Analytical laboratories that work through long series of liquid samples need a benchtop three-axis sample changer. It brings a needle and any tube of a rack together and dips the needle, so that a separate dilutor can draw or dispense while nobody stands by. Users load the rack from the front, change needles themselves and run one full rack a day. The dilutor's spare tubing needs a place on top, clear of the moving parts. Water, buffers and common solvents get spilled.

Sales are 300 a year. The maker is an ordinary instrument firm with machining, sheet-metal, welding and finishing shops. Foundries, moulders, extruders, board assemblers and catalogue suppliers are within reach.

| Need | Target or limit |
|---|---|
| Tubes | 220, of 16 × 125 mm; also accepts 150 mm long |
| Needle over tube | within 1 mm of its middle |
| Depth in a 125 mm tube | within 6 mm of its support |
| Working travel | 400 × 240 × 140 mm |
| Thrust along these | 20, 15 and 10 N |
| Free speed | 200 mm/s or more |
| Payload at needle | 0.1 kg |
| Liquid path | water at 2 bar, bore 0.8 mm or more |
| Size in use | 620 wide, 700 deep, 600 mm high at most |
| Mass | 25 kg at most |
| Hand pressing on the rack | 50 N |
| Spill held under the rack | 0.5 litre |
| Supply | 90 to 240 V mains, 100 W |
| Data | RS-232, and RS-485 to the dilutor |
| Safety | IEC 61010-1; one hand control stops all motion |
| Works cost | 1,800 dollars at most |

**Design reasoning**

**What 220 tubes ask for**

Tubes of 16 mm need holes of 16.5 mm. Five blocks of 4 × 11 holes, at a pitch of 19 × 20.5 mm, spread the tube centres over 389 × 205 mm. The rack becomes 414 × 245 mm.

Three load cases matter: 10 N pushing back at the needle at full reach, the belts' pull at motor peak, and a hand on the rack.

**What should move**

| Choice | Taken | Alternative and why it loses |
|---|---|---|
| Layout | tubes stand still, an arm reaches over them | A rack that slides lengthwise sweeps 414 + 389 = 803 mm; the limit is 620 |
| Arm support | rear only | A second rail in front must be aligned, and stands between user and rack |
| Long axes | toothed belts, 40 mm a turn | A screw of 6 mm lead needs 2,000 rpm for 200 mm/s, over 400 mm of travel |
| Needle axis | screw of 6 mm lead | A 16-tooth belt pulley on the same small motor gives 0.028 N m / 6.37 mm = 4.4 N; 10 N is needed |
| Housing | folded sheet between milled side plates | Moulded or cast shells need tools that 300 a year must repay |

The X carriage runs inside the housing. The arm leaves through a front slot, the mast travels along the arm, and the needle holder runs down the mast.

**Holding an arm at one end**

At full reach the needle is 342 mm ahead of the X rods. Its 10 N reaction makes 3,420 N mm, or 33 N on each of two rods set 104 mm apart. A 20 mm rod over 500 mm bends 33 × 500³ / (48 × 205,000 × 7,854) = 0.05 mm. The rods bend opposite ways, which alone lifts the needle by 2 × 0.053 / 104 × 342 = 0.35 mm. Rods of 12 mm would give 7.7 times as much.

Two ball bushings ride on the lower rod and one on the upper. The third stops rotation without a fourth to align.

The arm is a 50 × 30 × 1.5 mm tube over two 8 mm rods. The slot is 28 mm high, so the whole tube cannot enter it. Its rear end is cut at 35°, which lets the floor run back under the root and lengthens the joint.

**Force at each axis**

A turning stepper is taken at 0.7 of its holding torque.

| Axis | Motor | Peak force | Needed |
|---|---|---|---|
| X | 0.55 N m | 0.385 / 0.00637 = 60 N | 20 N |
| Y | 0.40 N m | 0.280 / 0.00637 = 44 N | 15 N |
| Z | 0.04 N m | 0.028 × 2π / 0.006 × 0.72 = 21 N | 10 N |

At 9 N a tooth per centimetre of width, the X belt clamp's seven ribs hold 63 N, only just above the motor's peak. Ten teeth at each end of the Y belt hold 54 N. A stalled motor gives its full holding torque, 0.55 / 0.00637 = 86 N on X and 63 N on Y, and the Y belt's ends bear preload too. Before release, the grips must be lengthened or the motors' current cut.

Steppers with one optical home switch per axis cost less than servos with encoders. One full step is 40 / 200 = 0.2 mm on X and Y, fine enough for a 1 mm target.

**Reaching the bottom without striking glass**

A standard tube stands on a rest 61 mm above the bench, with its mouth at 186 mm. The needle guide's underside is at 192 mm. The raised point waits at 203.8 mm, inside the guide's bush. A dip of 139 mm leaves it 3.75 mm above the rest.

For 150 mm tubes the housing rises 25 mm on its legs and rear posts. The guide again clears the glass by 6 mm.

**Liquid above, mains below**

The top cover has no vents, and its skirt laps the rear panel. Air enters through the floor and leaves at the rear. Inside, a shelf and a wall stand between the front slot and the mains parts. A raised strip on the cover takes spare tubing through a 68 mm opening.

The rack stands in a tray with sealed end rails. Below rack level it holds about 423 × 224 × 16 mm = 1.5 litres. Ten pins locate the rack; one is offset by 10 mm, so the rack goes in one way only.

**Materials and processes at 300 a year**

| Pieces | Material | Process, and what it asks |
|---|---|---|
| Side plates, foot bars, carriages, arm ends, mast base, slider, holder | aluminium 6061 | milled; related seats are cut in one set-up |
| Floor pan, fascia, cover, strip, rear panel | steel DC01, 1.2 mm | laser and bend, powder coat; relieved corners, clinch nuts for thread |
| Belt and motor brackets | steel DC01, 2 mm | laser and bend |
| Chassis, tray, rack sheets, rear posts | aluminium 5052 | cut and bent; the perforated decks are punched |
| Arm and mast tubes | aluminium 6063 | sawn extrusion; plugs bear on chosen walls, since bores vary |
| Guide rods | hardened shaft steel | bought ground, cut to length |
| Rack posts, idler spacers | stainless 303 | turned |
| Needle | stainless 316 | cut from capillary tube |
| Guide bush, holder insert | acetal | turned, milled; both are replaceable |

One leg, one foot bar and one post drawing serve both sides. Motors, belts, bushings, supply, inlet and fittings are bought.

**Cables that travel**

A 16-way ribbon rolls on the chassis shelf at a radius of 26 mm. Inside the arm an 11-way flat cable rolls at 12 mm. Both loops bend in one plane only. A full rack a day means 220 dips; the cables' life at that rate is to be tested. The Z motor and sensor plug in at the mast's foot, so the mast comes off as a unit once the needle guide, arm tube and cable trough are off.

The stop button opens the coil circuit of the relay that feeds all three motors.

**Closing the arm last**

1. Fit the X carriage and rods between the side plates, then the chassis and X belt.
2. Build the Y axis in the open, lay its belt slack, and fit the finished mast.
3. Try the flat cable, then slide the arm tube over everything and screw it to root and tip. Tension the Y belt.
4. Fit the floor pan with its electronics, then the fascia, needle parts, rear panel and cover.
5. Fit the legs, foot bars, posts, tray and rack.

The needle, its guide bush and the holder come off from outside.

**Check against the brief**

| Target | Verdict |
|---|---|
| 220 tubes | met; spare X travel is 7.5 mm or more, spare Y travel 4.5 mm |
| 150 mm tubes | accepted, but the needle stops about 29 mm above their support |
| Within 1 mm | to be tested |
| Depth | to be tested: 3.75 mm at the edges of the tubes' rest. A full rack's 59 N lets its middle sag 5 × 59 × 233³ / (384 × 70,000 × 116) = 1.2 mm, which makes 3.75 + 1.2 = 4.95 mm there. A needle 1 mm shorter would use up the limit |
| Travel | X and Y met: 419 and 245 mm. Z met only as drawn: its buffers, 1 mm above home and 140 mm below it, leave 1 + 140 = 141 mm free. The spare 1 mm must cover the tolerance of three rubber rings, still to be set. The controller must start a full stroke 0.5 mm above home |
| Thrust | X and Y met at their carriages, with drives rated at 40 and 25 N. Z to be tested at full depth: the drive gives 10 N, but 137 mm of needle stands free there, and at 1.5 mm thick it would buckle at 5 N or less. It is 2 mm thick with a 1 mm bore, and bears π² × 193,000 × 0.74 / (4 × 137²) = 19 N at best, but less as it can tilt in its guide bush |
| 200 mm/s | to be tested; Z needs 2,000 rpm and then carries only its own load |
| Payload | to be tested with power off: there is no brake, only detent torque and shorted windings |
| Liquid path | bore met, 1.0 mm; 2 bar to be tested |
| Size | met: 558 × 621 × 534 mm, housing raised |
| Mass | to be weighed |
| 50 N on the rack | to be tested; three 8 mm posts stand under its top, near the middle of its depth, but on a floor sheet that spans 224 mm between the rails; its sag is to be worked out |
| Spill | met by volume, 1.5 litres; sealing to be tested, as are paint and epoxy against solvents. Acetone attacks the stop button's polycarbonate, so it needs another plastic |
| Supply | voltage met, 88 to 264 V; power draw to be tested |
| Data | openings for both ports provided; their sockets and circuits aren't in the model yet |
| Safety | stop button provided, its relay circuit still to be drawn; IEC 61010-1 to be tested |
| Cost | not costed; untooled housing, open-loop motors and shared left and right pieces serve it |

One weak spot is accepted: height setting needs four screws as well as two knobs. The front slot, open to splashes, is not. The shelf starts 20 mm behind the front wall and has no lip, so liquid can reach the floor pan, on which the supply stands. The shelf must reach forward under the slot and get a lip.

Tipping would not be accepted either. With feet under the legs, the arm's tip would be at least 312 mm ahead of them, and leaning on it could tip the machine. A bar of 10 × 30 mm on each leg therefore carries the foot forward to below the tip. The leg sits in a groove across the bar, which keeps it from turning on its two screws. Pressing on the tip with 100 N bends one bar by 100 × 312³ / (3 × 70,000 × 22,500) = 0.6 mm.

design.py (build123d, millimetres) builds the pieces and their assembly, and ends with product, the parts list, where each made piece names the folder of its shop programs. Its other words: bodies: what moves as one, the first standing still; joins: how the copies of a body hold; joints: a tree, each at 0 in the pose drawn; holds_by: the pair that keeps a setting, or hand, or load; stops: copies that meet at the end of a range; couples: gears, screws, belts and cables; cables: drawn only; order: each copy with the way it comes from, and how far; show: about six seconds of the product at work; yearly: how many are made in a year; spec: the ratings, loads, sizes and flows of such a product; drives: what moves each axis; tools: tool points with their payload; unit: two parts of one bought reducer or screw. Part 1 of 4:

FILE: design.py
"""Benchtop sample changer: an arm (X) carries a mast (Y), which lowers a needle (Z) into a rack of 220 tubes."""
import math

from build123d import *


# ---------------------------------------------------------------- shop standards
PITCH = {2: 0.4, 2.5: 0.45, 3: 0.5, 4: 0.7, 5: 0.8}  # ISO metric coarse
CLEAR = {2: 2.4, 2.5: 2.9, 3: 3.4, 4: 4.5, 5: 5.5}  # ISO 273 medium
CLINCH_HOLE = {2.5: 4.2, 3: 4.2, 4: 5.4}  # self-clinching nuts and standoffs
CSK_HEAD = 2.24  # ISO 10642 head, in thread diameters
LEAD_IN = 0.4
PANEL_T, PANEL_R = 1.2, 1.5  # covers
BRACKET_T, BRACKET_R = 2, 2  # chassis and brackets
PANEL_BEND, BRACKET_BEND = PANEL_T + PANEL_R, BRACKET_T + BRACKET_R
RELIEF = 1.5
EDGE_BREAK, SCREW_HOLE_MAX = 0.2, 10  # on the tubes' sawn ends, and on the cut edges of covers, tray and rack but for their screw holes
LEFT, RIGHT, FRONT, REAR, DOWN, UP = (-1, 0, 0), (1, 0, 0), (0, -1, 0), (0, 1, 0), (0, 0, -1), (0, 0, 1)
SIDES = (-1, 1)

# ---------------------------------------------------------------- housing: origin under the middle of its front wall
HOUSING_Z = 72
INNER, SIDE_T = 250, 10
OUTER = INNER + SIDE_T
FLANGE_X, SIDE_LEAD_IN = INNER - 0.4, 0.8  # folded pieces slide in between the side plates with room for two bends and the coat
DEPTH, HEIGHT = 200, 231
SLOT_LOW, SLOT_HIGH = 164, 192
RETURN, SIDE_FLANGE, FLANGE_SCREW_Y, FLANGE_BORE, FLANGE_SINK = 10, 18, 10, 6.5, 3.2
EAR_FRONT, EAR_REAR, EAR_TOP = -41, 7, 233
NOSE_Y, NOSE_H = -5, 8
PAN_FLANGE_Z, FASCIA_FLANGE_Z = (40, 150), (202, 219)
PAN_SCREW_Y, PANEL_SCREW_Z = (25, 100, 175), (15, 115, 205)
COVER_SCREW_Y = 172
EDGE_X = INNER + SIDE_T / 2
RECESS_Y, RECESS_Z, RECESS_DEEP = (66, 183), (72, 172), 6  # lightens the side plates from within
HEM_SCREW_X, HEM_SCREW_Y = (-225, -87, 87, 225), 189
SKIRT_H, SKIRT_SCREW_X, SKIRT_SCREW_Z = 16, (-180, 0, 180), 221
STRIP_X, STRIP_Y, STRIP_H = (-262, 246), (84, 166), 15
OPENING_X, STRIP_TAB_X, STRIP_TAB_H = (157, 225), 236, 8
STRIP_FOOT, STRIP_SCREW_X = 17, (-200, 0, 200)
STRIP_SCREW_Y = STRIP_Y[1] + 9
VENT_W, VENT_L, VENT_PITCH = 4, 36, 10
BAR_X, BAR_Z, BAR_W, BAR_DEEP, BAR_H = 229.5, 80, 20, 22, 30  # holders of the rinse-station bar
FINGER_W, FINGER_DEEP, FINGER_TOP = 10, 14, 59
BAR_SCREWS = ((5, 47), (11.5, 20))
PEG_X, PEG_Z, PEG_D, PEG_L, PEG_NOSE_D, PEG_NOSE_L, PEG_BORE, PEG_SINK = 236, 15, 20, 50, 14, 10, 8, 7

# ---------------------------------------------------------------- legs
LEG_Y, LEG_W, LEG_T, LEG_L, FOOT_H = -21, 40, 8, 245, 6
FOOT_BAR_T, FOOT_BAR_H, FOOT_BAR_GROOVE, FOOT_BAR_END, FOOT_BAR_SCREW_Y = 10, 30, 2, 8, 14  # the bars carry the front feet to below the arm's tip
LIFT = 25  # the housing is set so far up, for tubes of 150, or down, for low racks
TONGUE_Z = (134, 234)
WAY_W, WAY_DEEP, WAY_Z = 32, 7, [FOOT_H + z - HOUSING_Z + s * LIFT for s, z in zip(SIDES, TONGUE_Z)]  # the guideway's ends stop the leg's tongue
KNOB_Y, KNOB_Z, KNOB_SLOT_W, KNOB_SLOT_TOP = 10, 135, 8, 225
KNOB_SLOT_Z = (KNOB_Z - LIFT - KNOB_SLOT_W / 2, KNOB_SLOT_TOP)  # the slot runs on below the knob
POST_X, POST_H, POST_WEB, POST_TOP_W, POST_TOP_L, PAD_H = 221, 299, 32, 31, 60, 4
POST_T, POST_R, POST_FLANGE, POST_HOLE_X, POST_HOLE_Z, PAD_AT = 3, 4, 29, 20, 60, 20
POST_FLANGE_HALF = POST_HOLE_Z + LIFT + 12  # the flange ends under the cover's skirt at every height
WASHER_T = 0.8  # ISO 7089 M4
POST_MID = PAD_H + POST_H / 2
POST_SCREW_Z = [POST_MID - HOUSING_Z + s * POST_HOLE_Z for s in SIDES]
STAY_Z, STAY_T, STAY_FOOT, STAY_W = 31, 10, 10, 12  # tray brackets
TRAY_PIN_X, TRAY_PIN_Y, TRAY_PIN_D, TRAY_PIN_L, TRAY_PIN_HOLE = 240, -68, 6, 25, 6.5  # the tray's wings drop over these pins

# ---------------------------------------------------------------- toothed belts: T2.5 on pulleys and idlers of 16 teeth
BELT_PITCH, BELT_BACK, BELT_TOOTH, PULLEY_TEETH, PULLEY_R = 2.5, 0.6, 0.7, 16, 6.1
X_BELT_W, Y_BELT_W, BELT_ROOM = 10, 6, 1
FEED = BELT_PITCH * PULLEY_TEETH
BELT_OUT, BELT_IN, SQUEEZE = PULLEY_R + BELT_BACK, PULLEY_R - BELT_TOOTH, 0.1
X_GRIP_TEETH, Y_GRIP_TEETH, GRIP_W = 6, 20, 1.6  # grooves in which a clamp holds the teeth; each end of the Y belt lies in ten
FLANGE_D, FLANGE_T, HUB_D, HUB_L = 15, 1, 16, 7.5
IDLER_BORE, IDLER_HUB_D, SPACER_L, AXLE_HOLE = 3, 4.3, 1.5, 3.1
AXLE_L, AXLE_WAY, END_PLAY = 24, 6, 0.1  # each idler turns on a dowel pin that is pressed into both cheeks of a fork
X_IDLER_W, Y_IDLER_W = (w + BELT_ROOM + 2 * FLANGE_T for w in (X_BELT_W, Y_BELT_W))
X_STACK, Y_STACK = X_IDLER_W + 2 * SPACER_L, Y_IDLER_W + 2 * SPACER_L
SENSOR_W, SENSOR_T, SENSOR_TAIL, SENSOR_NOSE, SENSOR_BEAM, SENSOR_LEAD = 10, 5, 3.5, 10.5, 8, 1.4  # slotted optical switch; its lead is three twisted cores of 0.6
FLAG_D, FLAG_SEAT, DOWEL_PRESS = 3, 6.5, 0.02
FLAG_HOLE = FLAG_D - DOWEL_PRESS
BUFFER_GRIP = 0.97  # a rubber ring's bore over its rod

# ---------------------------------------------------------------- X axis, in the housing
X_RANGE = (-1, 419)
X_ROD_D, X_ROD_Y, X_ROD_Z, X_ROD_SEAT = 20, 41, (104, 208), 4
X_BUFFER_D, X_BUFFER = 30, 3
CHASSIS_Y, SHELF_Z, SHELF_FRONT, CHASSIS_TOP, CHASSIS_TAB = 114, 70, 20, 227, 22
WALL_TAB_Z, SHELF_TAB_Y, TAB_MARGIN = (186, 214), (35, 90), 8
WALL_TAB_Y, SHELF_TAB_Z = CHASSIS_Y + 13, SHELF_Z - 13
X_BELT_Y, X_BELT_Z, X_MOTOR_X, X_IDLER_X, TENSION = 100, 136, 219, -236, 2
X_MOTOR_W, X_MOTOR_L, X_MOTOR_HOLES, X_MOTOR_PILOT, X_MOTOR_SHAFT, X_MOTOR_FLANGE = 56.4, 51, 47.14, 38.1, 6.35, 5  # NEMA 23
FORK_X, FORK_Y, FORK_Z, FORK_THROAT, FORK_LOCK = (-17, 5), (-AXLE_L / 2, CHASSIS_Y - X_BELT_Y), (-5, 14), -9, (-2, 9)  # about the middle of the idler
RIBBON_Y, RIBBON_T = 76, 1.3  # the carriage ribbon, 16 ways and 20.3 wide, rolls in front of the belt and the pulley
RIBBON_LOOP_X = 0  # middle of its loop at home; the loop goes half the stroke, and ends 14 short of the right side plate
CLIP_SIZE, CLIP_WAY, SHELF_CLIP_X, ARM_CLIP_X = (28, 14, 4.5), (22, 1.5), -19, -5  # its clamps, on the shelf and under the belt bracket
TROUGH_X, TROUGH_W, TROUGH_H, TROUGH_T, TROUGH_STUD_X = (-10, 244), 30, 30, 1.5, (20, 210)  # stock channel that guides the loop
GROMMETS, GROMMET_HOLE = ((-46, RIBBON_Y), (-205, 84)), 28

# ---------------------------------------------------------------- arm: origin on its middle line, in the plane of the front wall
ARM_X, ARM_Z = -223, 256
ARM_W, ARM_H, ARM_WALL, ARM_TIP, ARM_REAR = 50, 30, 1.5, -353, -4
ARM_END, ARM_MITRE = 4.5, 35  # the tube's rear end is sawn at a slant, so that its floor runs on into the slot and bears under the root's neck
ARM_IN_X, ARM_IN_Z = ARM_W / 2 - ARM_WALL, ARM_H / 2 - ARM_WALL
PLUG_PLAY, PLUG_CHAMFER, TIP_LEAD_IN = 0.9, 1, 0.6  # an extruded bore may be 0.7 small; each plug bears on the walls that it is screwed to
TOP_SLOT_W, TOP_SLOT_END = 12, -327
LOW_SLOT_W, LOW_SLOT_Y, BOLT_X = 8.5, (-311, -45), 2.25
TIP_SCREW = (-346.5, 5)
ARM_ABOVE = ARM_Z - HOUSING_Z
CARRIAGE_X, CARRIAGE_Y, CARRIAGE_Z, REGISTER = (-23, 51), (24, 58), (-103, 41), 2
BUSHING_D, BUSHING_L = 28, 30  # KH2030
Y_RANGE = (-1, 245)
Y_ROD_D, Y_ROD_X, Y_BUFFER = 8, 16, 3
ROOT_FRONT, ROOT_SEAT, NECK_TOP = -26, 8, 5.5
TIP_FACE, TIP_SEAT = -328, 6
NECK_SCREWS = [(s * 17, z) for s in SIDES for z in (-9, 1)]
ROOT_SCREWS = [(s * 19.5, y) for s in SIDES for y in (-21, -10)]  # through the tube's floor, close to its side walls
TIP_SCREWS = [(s * 17, -346) for s in SIDES]  # through the tube's floor
Y_BELT_X, Y_BELT_Z, Y_IDLER_Y, Y_MOTOR_Y, Y_MOTOR_X = -4, -3, -339, 85, 12
Y_MOTOR_W, Y_MOTOR_L, Y_MOTOR_HOLES, Y_MOTOR_PILOT, Y_MOTOR_SHAFT = 42, 40, 31, 22, 5  # NEMA 17
BELT_WAY, WAY_TOP = 8, 4.2  # channel in the arm's root
FLEX_X, FLEX_T, FLEX_LOOP_Y = 8.25, 0.3, -190  # the flat cable, 6 wide, rolls from its trough to the Y carriage's top
GUTTER_W, GUTTER_WAY, GUTTER_T, GUTTER_FLOOR, GUTTER_Y = 8.2, 6.6, 1.5, 0.6, (-338, 12)  # that trough
GUTTER_SCREWS, GUTTER_EAR, GUTTER_PLAY = ((FLEX_X, -333), (16.5, 5)), 8, 0.1
GUTTER_Z = GUTTER_PLAY - ARM_IN_Z
Y_BRACKET_SCREWS, X_BRACKET_SCREWS = ((24, -19), (24, 7)), ((-6, -44), (7, -44))
X_CLAMP_X, X_CLAMP_W, X_CLAMP_L, X_CLAMP_SPAN, X_CLAMP_T = 5, 16, 24, 17, 5
X_CLAMP_Z = X_BELT_Z - ARM_ABOVE - BELT_OUT + SQUEEZE
WINDOW_W, WINDOW_R, WINDOW_X, WINDOW_Z, WINDOW_RIBBON_X = 10, 4.2, (14, 46), -54, 33  # ways through the X carriage
GROOVE_Y, GROOVE_W, GROOVE_DEEP = (-12, 12.5), 2.5, 2  # for the Y sensor's lead
Y_SENSOR_X, Y_SENSOR_Y, Y_FLAG_Z = 17.5, ROOT_FRONT + SENSOR_NOSE, NECK_TOP + SENSOR_T / 2
SADDLE_HALF, SADDLE_Y, SADDLE_Z, SADDLE_GROOVE = 22, (-80, -30), (-11, 11), 1.5  # Y carriage
BAY_X, BAY_Y, FOOT_X = 5, -64, 12.5  # its bay for the cable's loop, and its foot for the needle guide
Y_BUSH_D, Y_BUSH_L, TUNNEL_D = 10, 12, 7  # sintered bronze 8 x 10 x 12
DECK_X, DECK_Y, DECK_Z, PASSAGE_Y = (-7, 15), -49.5, 7.5, (-63.5, -57.5)  # its deck for the mast board and the leads
Y_CLAMP_X, Y_CLAMP_Y, Y_CLAMP_Z = (-13.5, -1), sum(SADDLE_Y) / 2, Y_BELT_Z - BELT_OUT + SQUEEZE
Y_CLAMP_T, Y_CLAMP_L, Y_CLAMP_SPAN, Y_CLAMP_EAR = 1.5, Y_GRIP_TEETH * BELT_PITCH, (11, 28), 7
BOLT_SINK, BOLT_RECESS = 3.2, 6.5  # the heads of the mast's screws lie inside the Y carriage
GUIDE_X, GUIDE_Z, GUIDE_T = (10, 40), (-64, -19), 12
GUIDE_SCREW_X, GUIDE_SCREW_Z, GUIDE_TONGUE, GUIDE_SEAT = 17, -35, 6, -10
GUIDE_BUSH_D, GUIDE_BUSH_L, GUIDE_BORE, GUIDE_FUNNEL = 5, 10, 2.2, 3.6
GUIDE_BUSH_Z = GUIDE_Z[0] + 10  # the raised needle's point stays inside the bush
GUIDE_BUSH_R = GUIDE_BUSH_D / 2 - 0.02

# ---------------------------------------------------------------- mast: origin in the middle of its foot
MAST_Y, MAST_Z = -64, 16
NEEDLE_X, NEEDLE_Y, HOLDER_Z = 33, 8, 150.5
MAST_W, MAST_D, MAST_WALL, MAST_L = 25, 38, 1.2, 235
MAST_IN_X, MAST_IN_Y = MAST_W / 2 - MAST_WALL, MAST_D / 2 - MAST_WALL
CORE_PLAY = (0.7, 0.9)  # the extruded bore may be 0.55 and 0.7 small; base and cap bear on its front and left walls
CAP_T, CAP_HOLE, MAST_SCREW_X, FOOT_SCREW_Z = 8, 2.5, -7, 3
CAP_Z = MAST_L - CAP_T
SIDE_SCREW_Y, SPINE_SCREW_Z = 12, (9, 33)
Z_RANGE, DIP = (-1, 140), 139
Z_SCREW_Y, Z_ROD_Y = -7, 11.5
Z_SCREW_D, Z_LEAD, Z_ROD_D, Z_ROD_SEAT, Z_ROD_TOP, Z_BUFFER = 4, 6, 6, 12, 5, 4
JOURNAL_D, TOP_BUSH_D, TOP_BUSH_L = 2, 5, 3  # sintered bronze 2 x 5 x 3 at the screw's top end
Z_MOTOR_W, Z_MOTOR_L, Z_MOTOR_HOLES, Z_MOTOR_PILOT = 20, 38, 16, 15  # NEMA 8
MOTOR_THREAD = {2: 2.5, 3: 4.5}  # depth of the tapped holes in NEMA 8 and NEMA 17
BASE_T, SPINE_Y, SPINE_TOP, MOTOR_PLATE_T, PLATE_SCREW = 6, 6, 45, 3, (8.2, 13.8)
PLATE_PIN_Y, PLATE_PIN_D, PLATE_PIN_L, SLIP = 9.3, 2.5, 8, 0.02  # two dowels and the reamed pilot set the lead screw to the rod
WELL_W, WELL_Z = 11.6, 26  # the slider's tail dips between the spine's posts
MAST_TONGUE_W, MAST_TONGUE_L, MAST_TONGUE_H = 10, 32, MAST_Z - SADDLE_Z[1] + SADDLE_GROOVE
MAST_BOLT_Y, DUCT_X, DUCT_Y = (-12, 2, 9), -1.5, (1, 6)  # the duct is open to the left, so the leads go in with their plugs on
SLIDER_HALF, SLIDER_Y, SLIDER_Z = 9.5, (-14, 16.8), (192, 218)
TAIL_W, TAIL_L = 10.6, 22  # spreads the bushes over 48
TAB_Y, TAB_Z, TAB_PLAY = (4, 9), (196, 208), 1.5
TENON_X, TENON_H, TENON_FIT, TENON_HOLE = (18.5, 26.5), 8, 0.06, 4.2  # the tab's end, behind the knob, squares the holder
Z_BUSH_D, Z_BUSH_L = 8, 8  # sintered bronze 6 x 8 x 8
NUT_D, NUT_L, NUT_FLANGE, NUT_SCREW_X = 8, 14, 2.5, 7
Z_FLAG = (6.5, 1.7)
NUT_Z, FLAG_RELIEF = SLIDER_Z[1] - 2, (4, 2.5)  # a step in the slider and a hole in the cap leave the upper buffers their stroke
Z_SENSOR = (Z_FLAG[0] - SENSOR_BEAM, Z_FLAG[1])
CONDUIT_AT, CONDUIT_D, CONDUIT_WALL, CONDUIT_HOLE, CONDUIT_SEAT = (-8.3, 5), 3, 0.25, 3.1, 4  # takes the sensor's lead past the slider
CONDUIT_WINDOW, CONDUIT_CUT, CONDUIT_ROOM, CONDUIT_NOTCH = (219.5, 226.5), 0.9, 1, 6.5

# ---------------------------------------------------------------- needle holder: origin on the needle, at the holder's underside
NEEDLE_D, NEEDLE_BORE, NEEDLE_L, NEEDLE_BEVEL = 2, 1, 283.75, 45  # on the lower buffer its point is 2.75 above the tubes' rest
HOLDER_X, HOLDER_H, HOLDER_FRONT, PLATE_Y = (-7.5, 24.5), 71.5, -5, (5, 10)
BLOCK_H, RIB_HALF, BOSS_X, BOSS_Z = 21, 4.8, -14, 32.5
INSERT_X, INSERT_Z, INSERT_R = (-4.5, 21.5), (2, 19), 2.5
THUMB_Z, THUMB_L, INSERT_PLAY, HOLDER_KNOB_X, NEEDLE_WAY = (14, 10), 4, 0.05, -10, 4.5
STRAP_T, STRAP_X, STRAP_Y, STRAP_LOW, SIDE_UNION_Z, STRAP_SCREW_Z = 1.5, -12.5, (-6, 10), 28, 35, (46, 62)
UNION_STEM, UNION_SEAT = 10.5, 7
FERRULE_WAY, FERRULE_DROP = 7.5, 4.5  # room to run the ferrule nut off
SEAT_Z = [z - HOLDER_Z for z in TAB_Z]
PLATE_MID = sum(PLATE_Y) / 2

# ---------------------------------------------------------------- tray and rack: origins in the middle of their undersides
TRAY_Y, TRAY_T, TRAY_FLOOR, TRAY_H, TRAY_SPLAY, TRAY_WING, TRAY_HALF = -194, 3, 221.5, 43, 8, 263, 138
WING_NOTCH = (249, 84)
RAIL_H, RAIL_WALL, RAIL_W, LEDGE_Z, RAIL_SCREW_X = 23, 7, 26, 19, (-200, -60, 60, 200)
RAIL_SCREW_Y = TRAY_HALF - RAIL_W / 2
PIN_D, PIN_L, PIN_SEAT, PIN_Y = 4, 16, 8.5, 120
KEY_SHIFT = 10  # one rear pin stands aside, so that the rack goes in one way only
SILL_X = -202  # the ledge along the left wall
RACK_X, RACK_HALF, RACK_DEEP, RACK_H, RACK_T, GUIDE_TOP, RACK_FLANGE, RACK_SCREW_DOWN = 12, 207, 121, 158, 1.5, 97.5, 11.5, 6.5
RACK_SCREW_X, RACK_POST_X, RACK_POST_D, RACK_POST_HOLE = (-197, 0, 197), (-185, 0, 185), 8, 8.4
TUBE_HOLE, COLUMN_PITCH, ROW_PITCH, BLOCK_PITCH, COLUMNS, ROWS, BLOCKS = 16.5, 19, 20.5, 83, 4, 11, 5  # 16 mm test tubes
BLOCK_X = [(k - (BLOCKS - 1) / 2) * BLOCK_PITCH for k in range(BLOCKS)]
PIN_X = {-1: BLOCK_X, 1: [BLOCK_X[0] + KEY_SHIFT, *BLOCK_X[1:]]}  # front and rear
RACK_POST_Y, RACK_POST_L = ROW_PITCH / 2, RACK_H - 2 * RACK_T
NOTCH_W, NOTCH_H = PIN_D + 1, 8.5
REST_TOP, REST_FRONT, REST_FLANGE, REST_SCREW_Z = 42, -114, 16, 32  # ISO 4142 tubes 16 x 125 stand here, 9 above the deck

# ---------------------------------------------------------------- electrics, in the housing
BOARD_T, BOARD_R, STANDOFF_H, BOARD_HOLE, BOARD_MARGIN = 1.6, 2, 8, 3.2, 5
CPU_SIZE, CPU_AT = (110, 80), (-150, 157)
DRIVER_SIZE, DRIVER_AT = (130, 90), (-15, 152)
DRIVER_HOLES = [(s * 60, y) for s in SIDES for y in (-30, 40)]  # all behind the chassis, where a screwdriver reaches them
CPU_PLUGS = {"serial": (-22, 31), "bus": (22, 31), "logic": (44, -8)}
DRIVER_PLUGS = {"supply": (56, -14), "stop": (48, 33), "logic": (-56, -3), "carriage": (-12, -37), "x motor": (22, -37), "x sensor": (-43, -37)}
LINK_SIZE, LINK_AT, LINK_GAP, LINK_HOLES = (23, 80), (38.5, -6), 4, ((7.5, -11), (-7.5, 11))  # junction board on the X carriage
LINK_PLUGS = {"ribbon": (1.5, -26), "y motor": (0, 21), "y sensor": (0, 28), "mast": (-6.5, -12)}
MAST_BOARD_SIZE, MAST_BOARD_AT, MAST_BOARD_HOLES, MAST_BOARD_HOLE = (36, 18), (-3.75, -39), ((-5.85, 5.7), (9.75, 5.7)), 2.2  # on the Y carriage's deck
MAST_PLUGS = {"flex": (FLEX_X - MAST_BOARD_AT[0], -4), "z motor": (-6.75, -4.5), "z sensor": (-14.25, -4.5)}
PLUG_KEY, PLUG_KEY_D = (-0.5, -10.9), 1.5  # keying hole of the Micro-MaTch socket for the ribbon
LAMP_AT, LAMP_PITCH, LAMP_HOLE = (6, -2), 2.54, 0.9
DSUB_CUT, DSUB_SCREWS = (33, 14), 25  # DE-9 shell with its jack screws
STOP_AT, STOP_D, STOP_DEEP, STOP_RECESS = (40, 28), 16, 24, 28  # IEC 60947-5-1 push button for a 16 mm hole, in the right side plate behind the leg
PSU_SIZE, PSU_AT, PSU_HOLES = (159, 97, 38), (162, 110), (120, 70)
INLET_AT, INLET_BODY, INLET_SCREWS = (170, 62), (48, 28, 45), 58  # IEC 60320 C14 module
FLOOR_EARTH, PANEL_EARTH, CHASSIS_EARTH, COVER_EARTH, SIDE_EARTH = (68, 172), (115, 62), (115, 200), (115, 140), (160, 195)
LUG_T, LOCK_T, EARTH_NUT_H, STUD_L = 0.8, 0.8, 4, 15
BOARD_TOP = STANDOFF_H + BOARD_T

HOUSING = Pos(0, 0, HOUSING_Z)
ARM = Pos(ARM_X, 0, ARM_Z)
MAST = ARM * Pos(0, MAST_Y, MAST_Z)
HOLDER = MAST * Pos(NEEDLE_X, NEEDLE_Y, HOLDER_Z)
TRAY = Pos(0, TRAY_Y, 0)
RACK = TRAY * Pos(RACK_X, 0, LEDGE_Z)
LINK = ARM * Plane((LINK_AT[0], CARRIAGE_Y[0] - LINK_GAP, LINK_AT[1]), x_dir=RIGHT, z_dir=FRONT).location
MAST_BOARD = ARM * Pos(*MAST_BOARD_AT, DECK_Z)
ON_BASE = (Align.CENTER, Align.CENTER, Align.MIN)


# ================================================================ features that many pieces share
def facing(point, way, x_dir=None):
    """The place whose z axis runs from point along way."""
    return Plane(point, x_dir=x_dir or (REAR if way[0] else RIGHT), z_dir=way).location


def square(pitch_u, pitch_v=None):
    """Four holes of a rectangular pattern, about its middle."""
    return [(a * pitch_u / 2, b * (pitch_v or pitch_u) / 2) for a in SIDES for b in SIDES]


def block(x, y, z, mode=Mode.ADD, radius=0, along=Axis.Z):
    """A block between the limits x, y and z; its edges along one axis may be rounded."""
    with BuildPart(mode=Mode.PRIVATE) as body:
        with Locations(tuple(sum(v) / 2 for v in (x, y, z))):
            Box(*(abs(b - a) for a, b in (x, y, z)))
        if radius:
            fillet(body.edges().filter_by(along), radius)
    add(body.part, mode=mode)


def pocket(x, y, z, radius=0, along=Axis.Z):
    block(x, y, z, Mode.SUBTRACT, radius, along)


def holes(points, way, d, depth):
    with Locations(*[facing(p, way) for p in points]):
        Cylinder(d / 2, depth, align=ON_BASE, mode=Mode.SUBTRACT)


def countersinks(points, way, d):
    with Locations(*[facing(p, way) for p in points]):
        Cone(d / 2, 0, d / 2, align=ON_BASE, mode=Mode.SUBTRACT)


def tapped(points, way, m, depth):
    """Blind threads; the core hole runs two pitches deeper."""
    holes(points, way, m, depth)
    holes(points, way, m - PITCH[m], depth + 2 * PITCH[m])


def seats(points, way, d, depth):
    """Reamed or bored H7 seats with a lead-in."""
    holes(points, way, d, depth)
    with Locations(*[facing(p, way) for p in points]):
        Cone(d / 2 + LEAD_IN, d / 2 - LEAD_IN, 2 * LEAD_IN, align=ON_BASE, mode=Mode.SUBTRACT)


def slots(points, way, length, width, depth, along=None):
    """Round-ended slots; length is overall."""
    with BuildSketch(mode=Mode.PRIVATE) as outline:
        SlotOverall(length, width)
    extrude([facing(p, way, along) * outline.face() for p in points], depth, dir=way, mode=Mode.SUBTRACT)


def outline_of(corners):
    """A polygon; a third number rounds its corner."""
    with BuildSketch(mode=Mode.PRIVATE) as shape:
        with BuildLine():
            Polyline([c[:2] for c in corners], close=True)
        make_face()
        for corner in corners:
            if corner[2:]:
                fillet(shape.vertices().sort_by_distance((*corner[:2], 0))[0], corner[2])
    return shape.sketch


def folded(path, t, r):
    """The section of a sheet that lies to the left of path and is bent to the inside radius r at each corner."""
    points = [Vector(*p) for p in path]
    ways = [(b - a).normalized() for a, b in zip(points, points[1:])]
    lefts = [Vector(-w.Y, w.X) for w in ways]
    near, far = [], []
    for k, point in enumerate(points):
        before, after = lefts[max(k - 1, 0)], lefts[min(k, len(lefts) - 1)]
        other = point + (before + after) * (t / (1 + before.dot(after)))
        turn = before.cross(after).Z
        radii = ([], []) if abs(turn) < 1e-9 else ([r + t], [r]) if turn > 0 else ([r], [r + t])
        near.append((point.X, point.Y, *radii[0]))
        far.append((other.X, other.Y, *radii[1]))
    return outline_of(near + far[::-1])


def along_x(section, x0, x1, mode=Mode.ADD):
    """Extrudes a section drawn in (y, z)."""
    extrude(Plane.YZ.offset(x0) * section, x1 - x0, dir=RIGHT, mode=mode)


def along_y(section, y0, y1, mode=Mode.ADD):
    """Extrudes a section drawn in (x, z)."""
    extrude(Plane.XZ.offset(-y0) * section, y1 - y0, dir=REAR, mode=mode)


def along_z(section, z0, z1, mode=Mode.ADD):
    """Extrudes a section drawn in (x, y)."""
    extrude(Plane.XY.offset(z0) * section, z1 - z0, dir=UP, mode=mode)


def turned(profile, mode=Mode.ADD):
    """Revolves a half section drawn in (radius, z)."""
    revolve(Plane.XZ * outline_of(profile), Axis.Z, mode=mode)


def about(middle, size):
    return middle - size / 2, middle + size / 2


def belt_grip(point, along, width, teeth):
    """Grooves across a belt's way, about a point on a clamp's underside; they take the teeth, whose tips are squeezed."""
    across = Vector(UP).cross(Vector(along))
    slots([Vector(point) + Vector(along) * BELT_PITCH * (k - (teeth - 1) / 2) for k in range(teeth)], UP, width + 2 * BELT_ROOM, GRIP_W, BELT_OUT - BELT_IN - SQUEEZE, across)


def break_edges(sheet, t, size):
    """Chamfers the cut edges of a sheet t thick, on both its faces. Size 0 leaves it as cut."""
    normals = {}
    for face in sheet.faces():
        for edge in face.edges():
            normals.setdefault(edge, []).append(face.normal_at(edge @ 0.5))
    rim = [edge for edge, n in normals.items() if n[0].dot(n[-1]) < 0.9 and abs(edge.length - t) > 0.01]
    if size:
        chamfer([edge for edge in rim if not edge.is_closed or edge.length > math.pi * SCREW_HOLE_MAX], size)


def break_ends(tube, axis, size, dress=chamfer):
    """Chamfers or rounds both sawn ends of a tube, inside and out. Size 0 leaves it as cut."""
    faces = tube.faces().sort_by(axis)
    if size:
        dress(faces[0].edges() + faces[-1].edges(), size)


def side_flanges(z0, z1, screws):
    """The flanges by which a front wall is screwed to the side plates."""
    start = FLANGE_X - 2 * PANEL_BEND
    along_z(folded([(start, 0), (FLANGE_X, 0), (FLANGE_X, SIDE_FLANGE)], PANEL_T, PANEL_R), z0, z1)
    along_z(folded([(-FLANGE_X, SIDE_FLANGE), (-FLANGE_X, 0), (-start, 0)], PANEL_T, PANEL_R), z0, z1)
    holes([(-INNER, FLANGE_SCREW_Y, z) for z in screws], RIGHT, CLINCH_HOLE[3], 2 * INNER)


# ================================================================ housing
BAR_NUTS = [(s * (BAR_X + x), BAR_Z + z) for s in SIDES for x, z in BAR_SCREWS]
CPU_HOLES = square(*(v - 2 * BOARD_MARGIN for v in CPU_SIZE))
STANDOFFS = [(x + u, y + v) for (x, y), fixings in ((CPU_AT, CPU_HOLES), (DRIVER_AT, DRIVER_HOLES)) for u, v in fixings]
PSU_SCREWS = [(PSU_AT[0] + u, PSU_AT[1] + v) for u, v in square(*PSU_HOLES)]
X_SENSOR_AT = (ARM_X - SENSOR_BEAM, X_ROD_Y)


def make_side_plate(side=1):
    rear, top = DEPTH - PANEL_T, HEIGHT - PANEL_T
    with BuildPart() as plate:
        along_x(outline_of([(EAR_FRONT, PANEL_T, 2), (rear, PANEL_T), (rear, top, 2), (EAR_REAR, top, 2), (EAR_REAR, EAR_TOP, 1), (EAR_FRONT, EAR_TOP, 2)]), 0, SIDE_T)
        chamfer(plate.faces().sort_by(Axis.X)[0].edges(), SIDE_LEAD_IN)
        pocket((SIDE_T - WAY_DEEP, SIDE_T), about(LEG_Y, WAY_W), WAY_Z, 4.5, Axis.X)
        pocket((0, RECESS_DEEP), RECESS_Y, RECESS_Z, 10, Axis.X)
        slots([(0, LEG_Y - KNOB_Y, sum(KNOB_SLOT_Z) / 2)], RIGHT, KNOB_SLOT_Z[1] - KNOB_SLOT_Z[0], KNOB_SLOT_W, SIDE_T, UP)
        seats([(0, X_ROD_Y, z) for z in X_ROD_Z], RIGHT, X_ROD_D, X_ROD_SEAT)
        holes([(0, X_ROD_Y, z) for z in X_ROD_Z], RIGHT, CLEAR[5], SIDE_T)
        countersinks([(SIDE_T, X_ROD_Y, z) for z in X_ROD_Z], LEFT, CSK_HEAD * 5)
        flange_screws = [(SIDE_T, FLANGE_SCREW_Y, z) for z in PAN_FLANGE_Z + FASCIA_FLANGE_Z]
        holes(flange_screws, LEFT, CLEAR[3], SIDE_T)
        holes(flange_screws, LEFT, FLANGE_BORE, FLANGE_SINK)
        holes([(0, WALL_TAB_Y, z) for z in WALL_TAB_Z] + [(0, y, SHELF_TAB_Z) for y in SHELF_TAB_Y] + [(0, *SIDE_EARTH)], RIGHT, 4, SIDE_T)
        tapped([(SIDE_T / 2, y, PANEL_T) for y in PAN_SCREW_Y], UP, 4, 9)
        tapped([(SIDE_T / 2, rear, z) for z in PANEL_SCREW_Z], FRONT, 4, 9)
        tapped([(SIDE_T / 2, COVER_SCREW_Y, top)], DOWN, 4, 9)
        if side < 0:
            holes([(0, X_BELT_Y, X_BELT_Z)], RIGHT, CLEAR[4], SIDE_T)  # for the screw that tensions the X belt
            mirror(about=Plane.YZ, mode=Mode.REPLACE)
        else:
            pocket((0, RECESS_DEEP), *(about(v, STOP_RECESS) for v in STOP_AT), 10, Axis.X)
            holes([(0, *STOP_AT)], RIGHT, STOP_D + 0.3, SIDE_T)
    return plate.part


def make_floor_pan(edge_break=EDGE_BREAK):
    half, rear = FLANGE_X - PANEL_BEND - 0.8, DEPTH - 4
    with BuildPart() as pan:
        along_x(folded([(RETURN, SLOT_LOW), (0, SLOT_LOW), (0, 0), (rear, 0)], PANEL_T, PANEL_R), -half, half)
        side_flanges(PANEL_BEND + 0.8, SLOT_LOW - PANEL_BEND - 0.8, PAN_FLANGE_Z)
        block((-OUTER, OUTER), (PAN_SCREW_Y[0] - 6, rear), (0, PANEL_T), radius=2)
        holes([(x, 0, z) for x, z in BAR_NUTS], REAR, CLINCH_HOLE[3], PANEL_T)
        holes([(s * PEG_X, 0, PEG_Z) for s in SIDES], REAR, CLINCH_HOLE[4], PANEL_T)
        holes([(s * EDGE_X, y, 0) for s in SIDES for y in PAN_SCREW_Y], UP, CLEAR[4], PANEL_T)
        holes([(*p, 0) for p in STANDOFFS + [(x, HEM_SCREW_Y) for x in HEM_SCREW_X]], UP, CLINCH_HOLE[3], PANEL_T)
        holes([(*p, 0) for p in PSU_SCREWS], UP, CLEAR[3], PANEL_T)
        holes([(*FLOOR_EARTH, 0)], UP, 4, PANEL_T)
        slots([(k * VENT_PITCH, 75, 0) for k in range(-8, 5)], UP, VENT_L, VENT_W, PANEL_T, REAR)  # air inlet
        break_edges(pan, PANEL_T, edge_break)
    return pan.part


def make_fascia(edge_break=EDGE_BREAK):
    half, top = FLANGE_X - PANEL_BEND - 0.8, HEIGHT - PANEL_T
    with BuildPart() as fascia:
        along_x(folded([(RETURN, top), (0, top), (0, SLOT_HIGH), (RETURN, SLOT_HIGH)], PANEL_T, PANEL_R), -half, half)
        side_flanges(SLOT_HIGH + PANEL_BEND + 0.8, top - PANEL_BEND - 0.8, FASCIA_FLANGE_Z)
        break_edges(fascia, PANEL_T, edge_break)
    return fascia.part


def make_top_cover(edge_break=EDGE_BREAK):  # closed against spills: its skirt laps over the whole width of the rear panel, by which the air leaves
    rear = DEPTH + PANEL_T
    with BuildPart() as cover:
        along_x(folded([(rear, HEIGHT - SKIRT_H), (rear, HEIGHT), (NOSE_Y, HEIGHT), (NOSE_Y, HEIGHT - NOSE_H)], PANEL_T, PANEL_R), -OUTER, OUTER)
        for s in SIDES:
            pocket((s * (INNER - 0.3), s * OUTER), (NOSE_Y, EAR_REAR + 2.3), (0, HEIGHT))
        holes([(s * EDGE_X, COVER_SCREW_Y, HEIGHT) for s in SIDES], DOWN, CLEAR[4], PANEL_T)
        holes([(x, STRIP_SCREW_Y, HEIGHT) for x in STRIP_SCREW_X], DOWN, CLINCH_HOLE[3], PANEL_T)
        holes([(x, rear, SKIRT_SCREW_Z) for x in SKIRT_SCREW_X], FRONT, CLEAR[3], PANEL_T)
        holes([(*COVER_EARTH, HEIGHT)], DOWN, 4, PANEL_T)
        break_edges(cover, PANEL_T, edge_break)
    return cover.part


def make_raised_strip(edge_break=EDGE_BREAK):
    front, rear = STRIP_Y
    with BuildPart() as strip:
        along_x(folded([(rear + STRIP_FOOT, PANEL_T), (rear, PANEL_T), (rear, STRIP_H), (front, STRIP_H), (front, 0)], PANEL_T, PANEL_R), *STRIP_X)
        for x0, x1, end in ((*OPENING_X, RELIEF), (STRIP_TAB_X, STRIP_X[1], 0)):
            pocket((x0, x1), (front, front + PANEL_BEND + 0.8), (0, STRIP_H))
            block((x0 + RELIEF, x1 - end), (front, front + 2 * PANEL_BEND), (STRIP_H - PANEL_T, STRIP_H))
        pocket((OPENING_X[1], STRIP_TAB_X), (front, front + PANEL_T), (0, STRIP_H - STRIP_TAB_H))
        pocket((STRIP_X[0], -STRIP_X[1]), (rear - PANEL_T, rear + STRIP_FOOT), (0, PANEL_BEND + 0.8))  # clears the cover screw
        holes([(x, STRIP_SCREW_Y, 0) for x in STRIP_SCREW_X], UP, CLEAR[3], PANEL_T)
        break_edges(strip, PANEL_T, edge_break)
    return strip.part


def make_rear_panel(edge_break=EDGE_BREAK):
    top, hem = HEIGHT - 3, HEM_SCREW_Y - DEPTH
    with BuildPart() as panel:
        along_x(folded([(hem - 6, -PANEL_T), (0, -PANEL_T), (0, top)], PANEL_T, PANEL_R), -INNER + 5, INNER - 5)
        block((-OUTER, OUTER), (-PANEL_T, 0), (PANEL_R + 0.8, top))
        holes([(s * EDGE_X, 0, z) for s in SIDES for z in PANEL_SCREW_Z], FRONT, CLEAR[4], PANEL_T)
        holes([(s * (POST_X + POST_HOLE_X), 0, z) for s in SIDES for z in POST_SCREW_Z], FRONT, CLINCH_HOLE[4], PANEL_T)
        holes([(x, 0, SKIRT_SCREW_Z) for x in SKIRT_SCREW_X], FRONT, CLINCH_HOLE[3], PANEL_T)
        holes([(INLET_AT[0] + s * INLET_SCREWS / 2, 0, INLET_AT[1]) for s in SIDES], FRONT, CLEAR[3], PANEL_T)
        holes([(PANEL_EARTH[0], 0, PANEL_EARTH[1])], FRONT, 4, PANEL_T)
        holes([(x, hem, 0) for x in HEM_SCREW_X], DOWN, CLEAR[3], PANEL_T)
        pocket(about(INLET_AT[0], INLET_BODY[0] + 0.6), (-PANEL_T, 0), about(INLET_AT[1], INLET_BODY[1] + 0.6), 1, Axis.Y)
        for port in ("serial", "bus"):
            pocket(about(CPU_AT[0] + CPU_PLUGS[port][0], DSUB_CUT[0]), (-PANEL_T, 0), about(BOARD_TOP + 6.3, DSUB_CUT[1]), 1, Axis.Y)
        slots([(k * VENT_PITCH, 0, 170) for k in range(-10, 11)], FRONT, VENT_L, VENT_W, PANEL_T, UP)
        break_edges(panel, PANEL_T, edge_break)
    return panel.part


def make_chassis():  # spill shelf and motor wall
    t, r = BRACKET_T, BRACKET_R
    side = FLANGE_X
    half, start = side - BRACKET_BEND - 1, side - 2 * BRACKET_BEND
    wall_tab, shelf_tab = [(a - TAB_MARGIN, b + TAB_MARGIN) for a, b in (WALL_TAB_Z, SHELF_TAB_Y)]
    with BuildPart() as chassis:
        along_x(folded([(SHELF_FRONT, SHELF_Z - t), (CHASSIS_Y + t, SHELF_Z - t), (CHASSIS_Y + t, CHASSIS_TOP)], t, r), -half, half)
        block((-side, side), (CHASSIS_Y, CHASSIS_Y + t), (SHELF_Z + 6, wall_tab[0] - 4))
        along_z(folded([(start, CHASSIS_Y), (side, CHASSIS_Y), (side, CHASSIS_Y + CHASSIS_TAB)], t, r), *wall_tab)
        along_z(folded([(-side, CHASSIS_Y + CHASSIS_TAB), (-side, CHASSIS_Y), (-start, CHASSIS_Y)], t, r), *wall_tab)
        along_y(folded([(side, SHELF_Z - CHASSIS_TAB), (side, SHELF_Z), (start, SHELF_Z)], t, r), *shelf_tab)
        along_y(folded([(-start, SHELF_Z), (-side, SHELF_Z), (-side, SHELF_Z - CHASSIS_TAB)], t, r), *shelf_tab)
        holes([(-INNER, WALL_TAB_Y, z) for z in WALL_TAB_Z] + [(-INNER, y, SHELF_TAB_Z) for y in SHELF_TAB_Y], RIGHT, CLEAR[4], 2 * INNER)
        holes([(X_MOTOR_X, CHASSIS_Y, X_BELT_Z)], REAR, X_MOTOR_PILOT + 0.4, t)
        holes([(X_MOTOR_X + u, CHASSIS_Y, X_BELT_Z + v) for u, v in square(X_MOTOR_HOLES)], REAR, CLINCH_HOLE[4], t)
        holes([(CHASSIS_EARTH[0], CHASSIS_Y, CHASSIS_EARTH[1])], REAR, 4, t)
        slots([(X_IDLER_X + FORK_LOCK[0], CHASSIS_Y, X_BELT_Z + FORK_LOCK[1])], REAR, CLEAR[4] + 2 * TENSION, CLEAR[4], t)
        holes([(x, RIBBON_Y, SHELF_Z) for x in TROUGH_STUD_X], DOWN, CLEAR[3], t)
        holes([(*X_SENSOR_AT, SHELF_Z)], DOWN, CLINCH_HOLE[2.5], t)
        holes([(*p, SHELF_Z) for p in GROMMETS], DOWN, GROMMET_HOLE, t)
    return chassis.part


def make_ribbon_trough():  # flush studs hold it, so that its floor is smooth
    with BuildPart() as trough:
        block(TROUGH_X, about(0, TROUGH_W), (0, TROUGH_H))
        pocket(TROUGH_X, about(0, TROUGH_W - 2 * TROUGH_T), (TROUGH_T, TROUGH_H))
        holes([(x, 0, 0) for x in TROUGH_STUD_X], UP, 3, TROUGH_T)
    return trough.part


def make_bar_holder(side=1):
    with BuildPart() as holder:
        along_y(outline_of([(0, 0, 1), (BAR_W, 0, 1), (BAR_W, BAR_H, 1), (FINGER_W, BAR_H, 4.5), (FINGER_W, FINGER_TOP, 1), (0, FINGER_TOP, 1)]), -BAR_DEEP, 0)
        pocket((0, BAR_W), (-BAR_DEEP, -FINGER_DEEP), (BAR_H, FINGER_TOP))
        holes([(x, 0, z) for x, z in BAR_SCREWS], FRONT, CLEAR[3], BAR_DEEP)
        holes([(BAR_SCREWS[1][0], -BAR_DEEP, BAR_SCREWS[1][1])], REAR, 6.5, BAR_DEEP - FINGER_DEEP)
        if side < 0:
            mirror(about=Plane.YZ, mode=Mode.REPLACE)
    return holder.part


def make_tray_peg():
    r, nose, step = PEG_D / 2, PEG_NOSE_D / 2, PEG_L - PEG_NOSE_L
    with BuildPart() as peg:
        turned([(0, 0), (r - 0.5, 0), (r, 0.5), (r, step - 1), (r - 1, step), (nose, step), (nose, PEG_L - 1), (nose - 1, PEG_L), (0, PEG_L)])
        holes([(0, 0, 0)], UP, CLEAR[4], PEG_L)
        holes([(0, 0, PEG_L)], DOWN, PEG_BORE, PEG_SINK)
    return peg.part


def make_front_leg():  # drilled on both sides of its middle, so that one piece serves left and right
    with BuildPart() as leg:
        block((0, LEG_T), about(0, LEG_W), (0, LEG_L), radius=2, along=Axis.X)
        block((-WAY_DEEP, 0), about(0, WAY_W - 0.2), TONGUE_Z, radius=5, along=Axis.X)
        tapped([(-WAY_DEEP, s * KNOB_Y, HOUSING_Z + KNOB_Z - FOOT_H) for s in SIDES], RIGHT, 5, 9)
        holes([(0, s * KNOB_Y, STAY_Z - FOOT_H) for s in SIDES], RIGHT, 4, LEG_T)
        holes([(0, s * FOOT_BAR_SCREW_Y, FOOT_BAR_H / 2) for s in SIDES], RIGHT, 4, LEG_T)
    return leg.part


def make_foot_bar():  # its groove grips the leg; the same either way up, so that one piece serves left and right
    foot_x, foot_y, half = FOOT_BAR_T / 2 - FOOT_BAR_GROOVE, ARM_TIP - LEG_Y, FOOT_BAR_H / 2
    with BuildPart() as bar:
        block((-FOOT_BAR_GROOVE, FOOT_BAR_T - FOOT_BAR_GROOVE), (foot_y - FOOT_BAR_END, LEG_W / 2 + FOOT_BAR_END), (-half, half), radius=2, along=Axis.X)
        pocket((-FOOT_BAR_GROOVE, 0), about(0, LEG_W + 0.1), (-half, half))
        holes([(0, s * FOOT_BAR_SCREW_Y, 0) for s in SIDES], RIGHT, CLEAR[4], FOOT_BAR_T)
        tapped([(foot_x, foot_y, -half)], UP, 4, 12)
        tapped([(foot_x, foot_y, half)], DOWN, 4, 12)
    return bar.part


def make_rear_post():  # the same at both ends, so that one piece serves left and right
    t, r, half, clear = POST_T, POST_R, POST_H / 2, POST_T + POST_R + 1
    with BuildPart() as post:
        along_y(folded([(POST_TOP_W, half), (0, half), (0, -half), (POST_TOP_W, -half)], t, r), clear, POST_WEB)
        along_z(folded([(0, 2 * clear), (0, 0), (POST_FLANGE, 0)], t, r), -POST_FLANGE_HALF, POST_FLANGE_HALF)
        for s in SIDES:
            block((clear + 2, POST_TOP_W), (POST_WEB - 4, POST_TOP_L), (s * half, s * (half - t)), radius=2)
            block((0, POST_TOP_W), (POST_WEB + t, POST_TOP_L), (s * half, s * (half - t)), radius=2)
        slots([(POST_HOLE_X, 0, s * POST_HOLE_Z) for s in SIDES], REAR, CLEAR[4] + 2 * LIFT, CLEAR[4], t, UP)  # for the height setting
    return post.part


def make_tray_bracket():  # reaches under the tray's wing and carries its pin
    front, x, y = -LEG_W / 2, TRAY_PIN_X - OUTER, TRAY_PIN_Y - LEG_Y
    (inside, outside), tip = about(x, STAY_W), y - STAY_W / 2
    with BuildPart() as bracket:
        along_z(outline_of([(0, 16, 1), (-STAY_FOOT, 16, 1), (-STAY_FOOT, front, 3.5), (inside, front, 3.5), (inside, tip, 5),
                            (outside, tip, 5), (outside, front - 10, 3.5), (0, front - 10, 3.5)]), *about(0, STAY_T))
        seats([(x, y, STAY_T / 2)], DOWN, TRAY_PIN_D - DOWEL_PRESS, STAY_T)
        seats([(x, y, -STAY_T / 2)], UP, TRAY_PIN_D - DOWEL_PRESS, STAY_T)
        holes([(0, s * KNOB_Y, 0) for s in SIDES], LEFT, CLEAR[4], STAY_FOOT)
    return bracket.part


# ================================================================ X axis
X_ROD_L = 2 * (INNER + X_ROD_SEAT)
Y_ROD_L = ROOT_FRONT + ROOT_SEAT - TIP_FACE + TIP_SEAT - 0.5
Z_ROD_L = CAP_Z + Z_ROD_TOP - WELL_Z + Z_ROD_SEAT - 0.5


def rod(d, length):
    """Ground shafting, h6, with both ends chamfered."""
    turned([(0, 0), (d / 2 - 0.5, 0), (d / 2, 0.5), (d / 2, length - 0.5), (d / 2 - 0.5, length), (0, length)])


def make_x_rod():
    with BuildPart() as shaft:
        rod(X_ROD_D, X_ROD_L)
        tapped([(0, 0, 0)], UP, 5, 12)
        tapped([(0, 0, X_ROD_L)], DOWN, 5, 12)
    return shaft.part

def make_x_carriage():
    (left, right), (front, rear) = CARRIAGE_X, CARRIAGE_Y
    with BuildPart() as carriage:
        block(CARRIAGE_X, CARRIAGE_Y, CARRIAGE_Z, radius=3, along=Axis.Y)
        pocket(about(0, 2 * ARM_IN_X + 7), (front, front + REGISTER), (-ARM_IN_Z - 0.1, NECK_TOP + 0.1), 3.2, Axis.Y)
        pocket(about(Y_BELT_X, WINDOW_W), CARRIAGE_Y, about(Y_BELT_Z, 16), WINDOW_R, Axis.Y)
        pocket(WINDOW_X, CARRIAGE_Y, about(WINDOW_Z, WINDOW_W), WINDOW_R, Axis.Y)  # passes the ribbon and the Y motor's lead with their plugs
        for z in X_ROD_Z:
            seats([(left, X_ROD_Y, z - ARM_ABOVE)], RIGHT, BUSHING_D, right - left)
            seats([(right, X_ROD_Y, z - ARM_ABOVE)], LEFT, BUSHING_D, BUSHING_L)
        holes([(x, rear, z) for x, z in NECK_SCREWS], FRONT, CLEAR[4], rear - front)
        holes([(x, rear, z) for x, z in NECK_SCREWS], FRONT, 8, 5)
        tapped([(x, rear, z) for x, z in Y_BRACKET_SCREWS + X_BRACKET_SCREWS], FRONT, 3, 7)
        tapped([(LINK_AT[0] + u, front, LINK_AT[1] + v) for u, v in LINK_HOLES], REAR, 3, 7.5)
        seats([(0, X_ROD_Y, CARRIAGE_Z[0])], UP, FLAG_HOLE, FLAG_SEAT)
    return carriage.part


def make_belt_bracket():  # reaches under the belt's lower run, and carries the ribbon's clamp
    t, rear, low = BRACKET_T, CARRIAGE_Y[1], X_CLAMP_Z - BRACKET_T
    left, screw_z = ARM_CLIP_X - CLIP_SIZE[1] / 2, X_BRACKET_SCREWS[0][1]
    x0, x1 = about(X_CLAMP_X, X_CLAMP_W)
    step, end = RIBBON_Y + CLIP_SIZE[0] / 2, X_BELT_Y + X_CLAMP_L / 2
    with BuildPart() as bracket:
        along_x(folded([(rear, screw_z + 6), (rear, low), (rear + 10, low)], t, BRACKET_R), left, x1)
        along_z(outline_of([(left, rear + 6), (x1, rear + 6), (x1, end, 2), (x0, end, 2), (x0, step, 2), (left, step, 2)]), low, X_CLAMP_Z)
        holes([(x, rear, z) for x, z in X_BRACKET_SCREWS], REAR, CLEAR[3], t)
        holes([(X_CLAMP_X, X_BELT_Y + s * X_CLAMP_SPAN / 2, low) for s in SIDES], UP, 3, t)
    return bracket.part


def make_x_belt_clamp():  # lies on the belt's teeth; seven ribs bear
    with BuildPart() as clamp:
        block(about(0, X_CLAMP_W), about(0, X_CLAMP_L), (0, X_CLAMP_T), radius=2)
        pocket(about(0, X_CLAMP_W), about(0, X_BELT_W + BELT_ROOM), (0, BELT_BACK))
        belt_grip((0, 0, 0), RIGHT, X_BELT_W, X_GRIP_TEETH)
        holes([(0, s * X_CLAMP_SPAN / 2, 0) for s in SIDES], UP, CLEAR[3], X_CLAMP_T)
    return clamp.part


def make_idler_spacer():  # bears on the idler's hub only
    with BuildPart() as spacer:
        Cylinder(IDLER_HUB_D / 2, SPACER_L, align=ON_BASE)
        holes([(0, 0, 0)], UP, AXLE_HOLE, SPACER_L)
    return spacer.part


def make_idler_fork():  # a screw in the belt's line draws it toward the left side plate; a second locks it to the chassis
    (back, tip), (front, rear) = FORK_X, FORK_Y
    with BuildPart() as fork:
        block(FORK_X, FORK_Y, FORK_Z, radius=1)
        pocket((FORK_THROAT, tip + 5), about(0, X_STACK + END_PLAY), FORK_Z, 3.2)
        seats([(0, front, 0)], REAR, IDLER_BORE - DOWEL_PRESS, rear - front)
        holes([(back, 0, 0)], RIGHT, 4, FORK_THROAT - back)
        holes([(FORK_LOCK[0], rear, FORK_LOCK[1])], FRONT, 4, rear)
    return fork.part


# ================================================================ arm and Y axis
ROOT_X, TIP_X, PLUG_Z = about(0, 2 * ARM_IN_X - PLUG_PLAY), (PLUG_PLAY - ARM_IN_X, ARM_IN_X), (-ARM_IN_Z, ARM_IN_Z - PLUG_PLAY)
GUTTER_SEAT_X, GUTTER_SEAT_Z = about(FLEX_X, GUTTER_W + 2 * GUTTER_PLAY), (-ARM_IN_Z, GUTTER_Z + GUTTER_T)
NECK_END = CARRIAGE_Y[0] + REGISTER
Y_CLAMP_SCREWS = [(Y_BELT_X + u, v) for u, v in square(*Y_CLAMP_SPAN)]


def make_arm_tube(edge_break=EDGE_BREAK):  # a sleeve that slides on over the finished Y axis
    length = ARM_TIP, ARM_END + ARM_H
    with BuildPart() as tube:
        block(about(0, ARM_W), length, about(0, ARM_H), radius=1, along=Axis.Y)
        pocket(about(0, 2 * ARM_IN_X), length, about(0, 2 * ARM_IN_Z))
        split(bisect_by=Plane((0, ARM_END, 0), z_dir=(0, -1, -math.tan(math.radians(ARM_MITRE)))))
        pocket(about(0, TOP_SLOT_W), (TOP_SLOT_END, ARM_REAR + 5), (0, ARM_H), 3.5)  # open behind the mast
        pocket(about(GUIDE_SCREW_X, LOW_SLOT_W), LOW_SLOT_Y, (-ARM_H, 0), 3.2)
        holes([(x, y, -ARM_H / 2) for x, y in ROOT_SCREWS + TIP_SCREWS], UP, CLEAR[3], ARM_WALL)
        holes([(ARM_W / 2, *TIP_SCREW)], LEFT, CLEAR[2], ARM_WALL)
        countersinks([(ARM_W / 2, *TIP_SCREW)], LEFT, CSK_HEAD * 2)
        break_ends(tube, Axis.Y, edge_break, fillet)
    return tube.part


def make_arm_root():  # its chamfers lead the tube on and clear the radii in its corners
    (left, right), (low, top), c = ROOT_X, PLUG_Z, PLUG_CHAMFER
    ear_x, ear_y = GUTTER_SCREWS[1]
    with BuildPart() as root:
        block(ROOT_X, (ROOT_FRONT, NECK_END), PLUG_Z)
        chamfer(root.edges().filter_by(Axis.Y), c)
        along_x(outline_of([(ROOT_FRONT, low + c), (ROOT_FRONT + c, low), (NECK_END, low), (NECK_END, top), (ROOT_FRONT + c, top), (ROOT_FRONT, top - c)]), left, right, Mode.INTERSECT)
        along_z(outline_of([(left, ROOT_FRONT + c), (left + c, ROOT_FRONT), (right - c, ROOT_FRONT), (right, ROOT_FRONT + c), (right, NECK_END), (left, NECK_END)]), low, top, Mode.INTERSECT)
        pocket(ROOT_X, (ARM_REAR, NECK_END), (NECK_TOP, ARM_IN_Z))
        pocket((Y_SENSOR_X - SENSOR_W / 2 - 0.2, ARM_IN_X), (ROOT_FRONT, ARM_REAR), (NECK_TOP, ARM_IN_Z))
        pocket(about(Y_BELT_X, BELT_WAY), (ROOT_FRONT, NECK_END), (low, WAY_TOP))
        pocket(GUTTER_SEAT_X, (ROOT_FRONT, NECK_END), GUTTER_SEAT_Z)
        pocket((FLEX_X, ARM_W), about(ear_y, GUTTER_EAR + 4), GUTTER_SEAT_Z)
        slots([(Y_SENSOR_X, sum(GROOVE_Y) / 2, NECK_TOP)], DOWN, GROOVE_Y[1] - GROOVE_Y[0], GROOVE_W, GROOVE_DEEP, REAR)
        seats([(s * Y_ROD_X, ROOT_FRONT, 0) for s in SIDES], REAR, Y_ROD_D, ROOT_SEAT)
        tapped([(x, NECK_END, z) for x, z in NECK_SCREWS], FRONT, 4, 10.5)
        tapped([(x, y, low) for x, y in ROOT_SCREWS], UP, 3, 5.5)
        tapped([(ear_x, ear_y, GUTTER_SEAT_Z[1])], UP, 2, 5.2)
        tapped([(Y_SENSOR_X, Y_SENSOR_Y, NECK_TOP)], DOWN, 2.5, 6)
    return root.part


def make_arm_tip():  # a flush plug, and the fork of the Y idler
    (left, right), axle_end = TIP_X, Y_BELT_X + AXLE_L / 2
    with BuildPart() as tip:
        block(TIP_X, (ARM_TIP, TIP_FACE), PLUG_Z, radius=1.5, along=Axis.Y)
        chamfer(tip.faces().sort_by(Axis.Y)[0].edges(), TIP_LEAD_IN)
        pocket(about(Y_BELT_X, Y_STACK + END_PLAY), (Y_IDLER_Y - FLANGE_D / 2 - 1.5, TIP_FACE), about(0, ARM_H))  # open above and below, to lay the belt round the idler
        pocket(GUTTER_SEAT_X, (GUTTER_Y[0] - 1, TIP_FACE + 5), GUTTER_SEAT_Z, 2.6)
        seats([(s * Y_ROD_X, TIP_FACE, 0) for s in SIDES], FRONT, Y_ROD_D, TIP_SEAT)
        holes([(right, Y_IDLER_Y, Y_BELT_Z)], LEFT, AXLE_WAY, right - axle_end)
        seats([(axle_end, Y_IDLER_Y, Y_BELT_Z)], LEFT, IDLER_BORE - DOWEL_PRESS, axle_end - left)
        tapped([(right, *TIP_SCREW)], LEFT, 2, 7.2)
        tapped([(x, y, PLUG_Z[0]) for x, y in TIP_SCREWS], UP, 3, 5.5)
        tapped([(*GUTTER_SCREWS[0], GUTTER_SEAT_Z[1])], UP, 2, 5.2)
    return tip.part


def make_cable_trough():  # spans from root to tip, so that the flat cable is laid, taped and tried before the tube goes on
    ear_x, ear_y = GUTTER_SCREWS[1]
    (left, right), (front, rear), (near, far), end = about(FLEX_X, GUTTER_W), GUTTER_Y, about(ear_y, GUTTER_EAR), ear_x + GUTTER_EAR / 2
    with BuildPart() as trough:
        along_z(outline_of([(left, front, 3), (right, front, 3), (right, near, 2.2), (end, near, 2), (end, far, 2), (right, far, 2.2), (right, rear), (left, rear)]), 0, GUTTER_T)
        pocket(about(FLEX_X, GUTTER_WAY), (TIP_FACE + 2, rear + 5), (GUTTER_FLOOR, GUTTER_T), 2.2)
        holes([(*p, 0) for p in GUTTER_SCREWS], UP, CLEAR[2], GUTTER_T)
        countersinks([(*p, 0) for p in GUTTER_SCREWS], UP, CSK_HEAD * 2)
    return trough.part
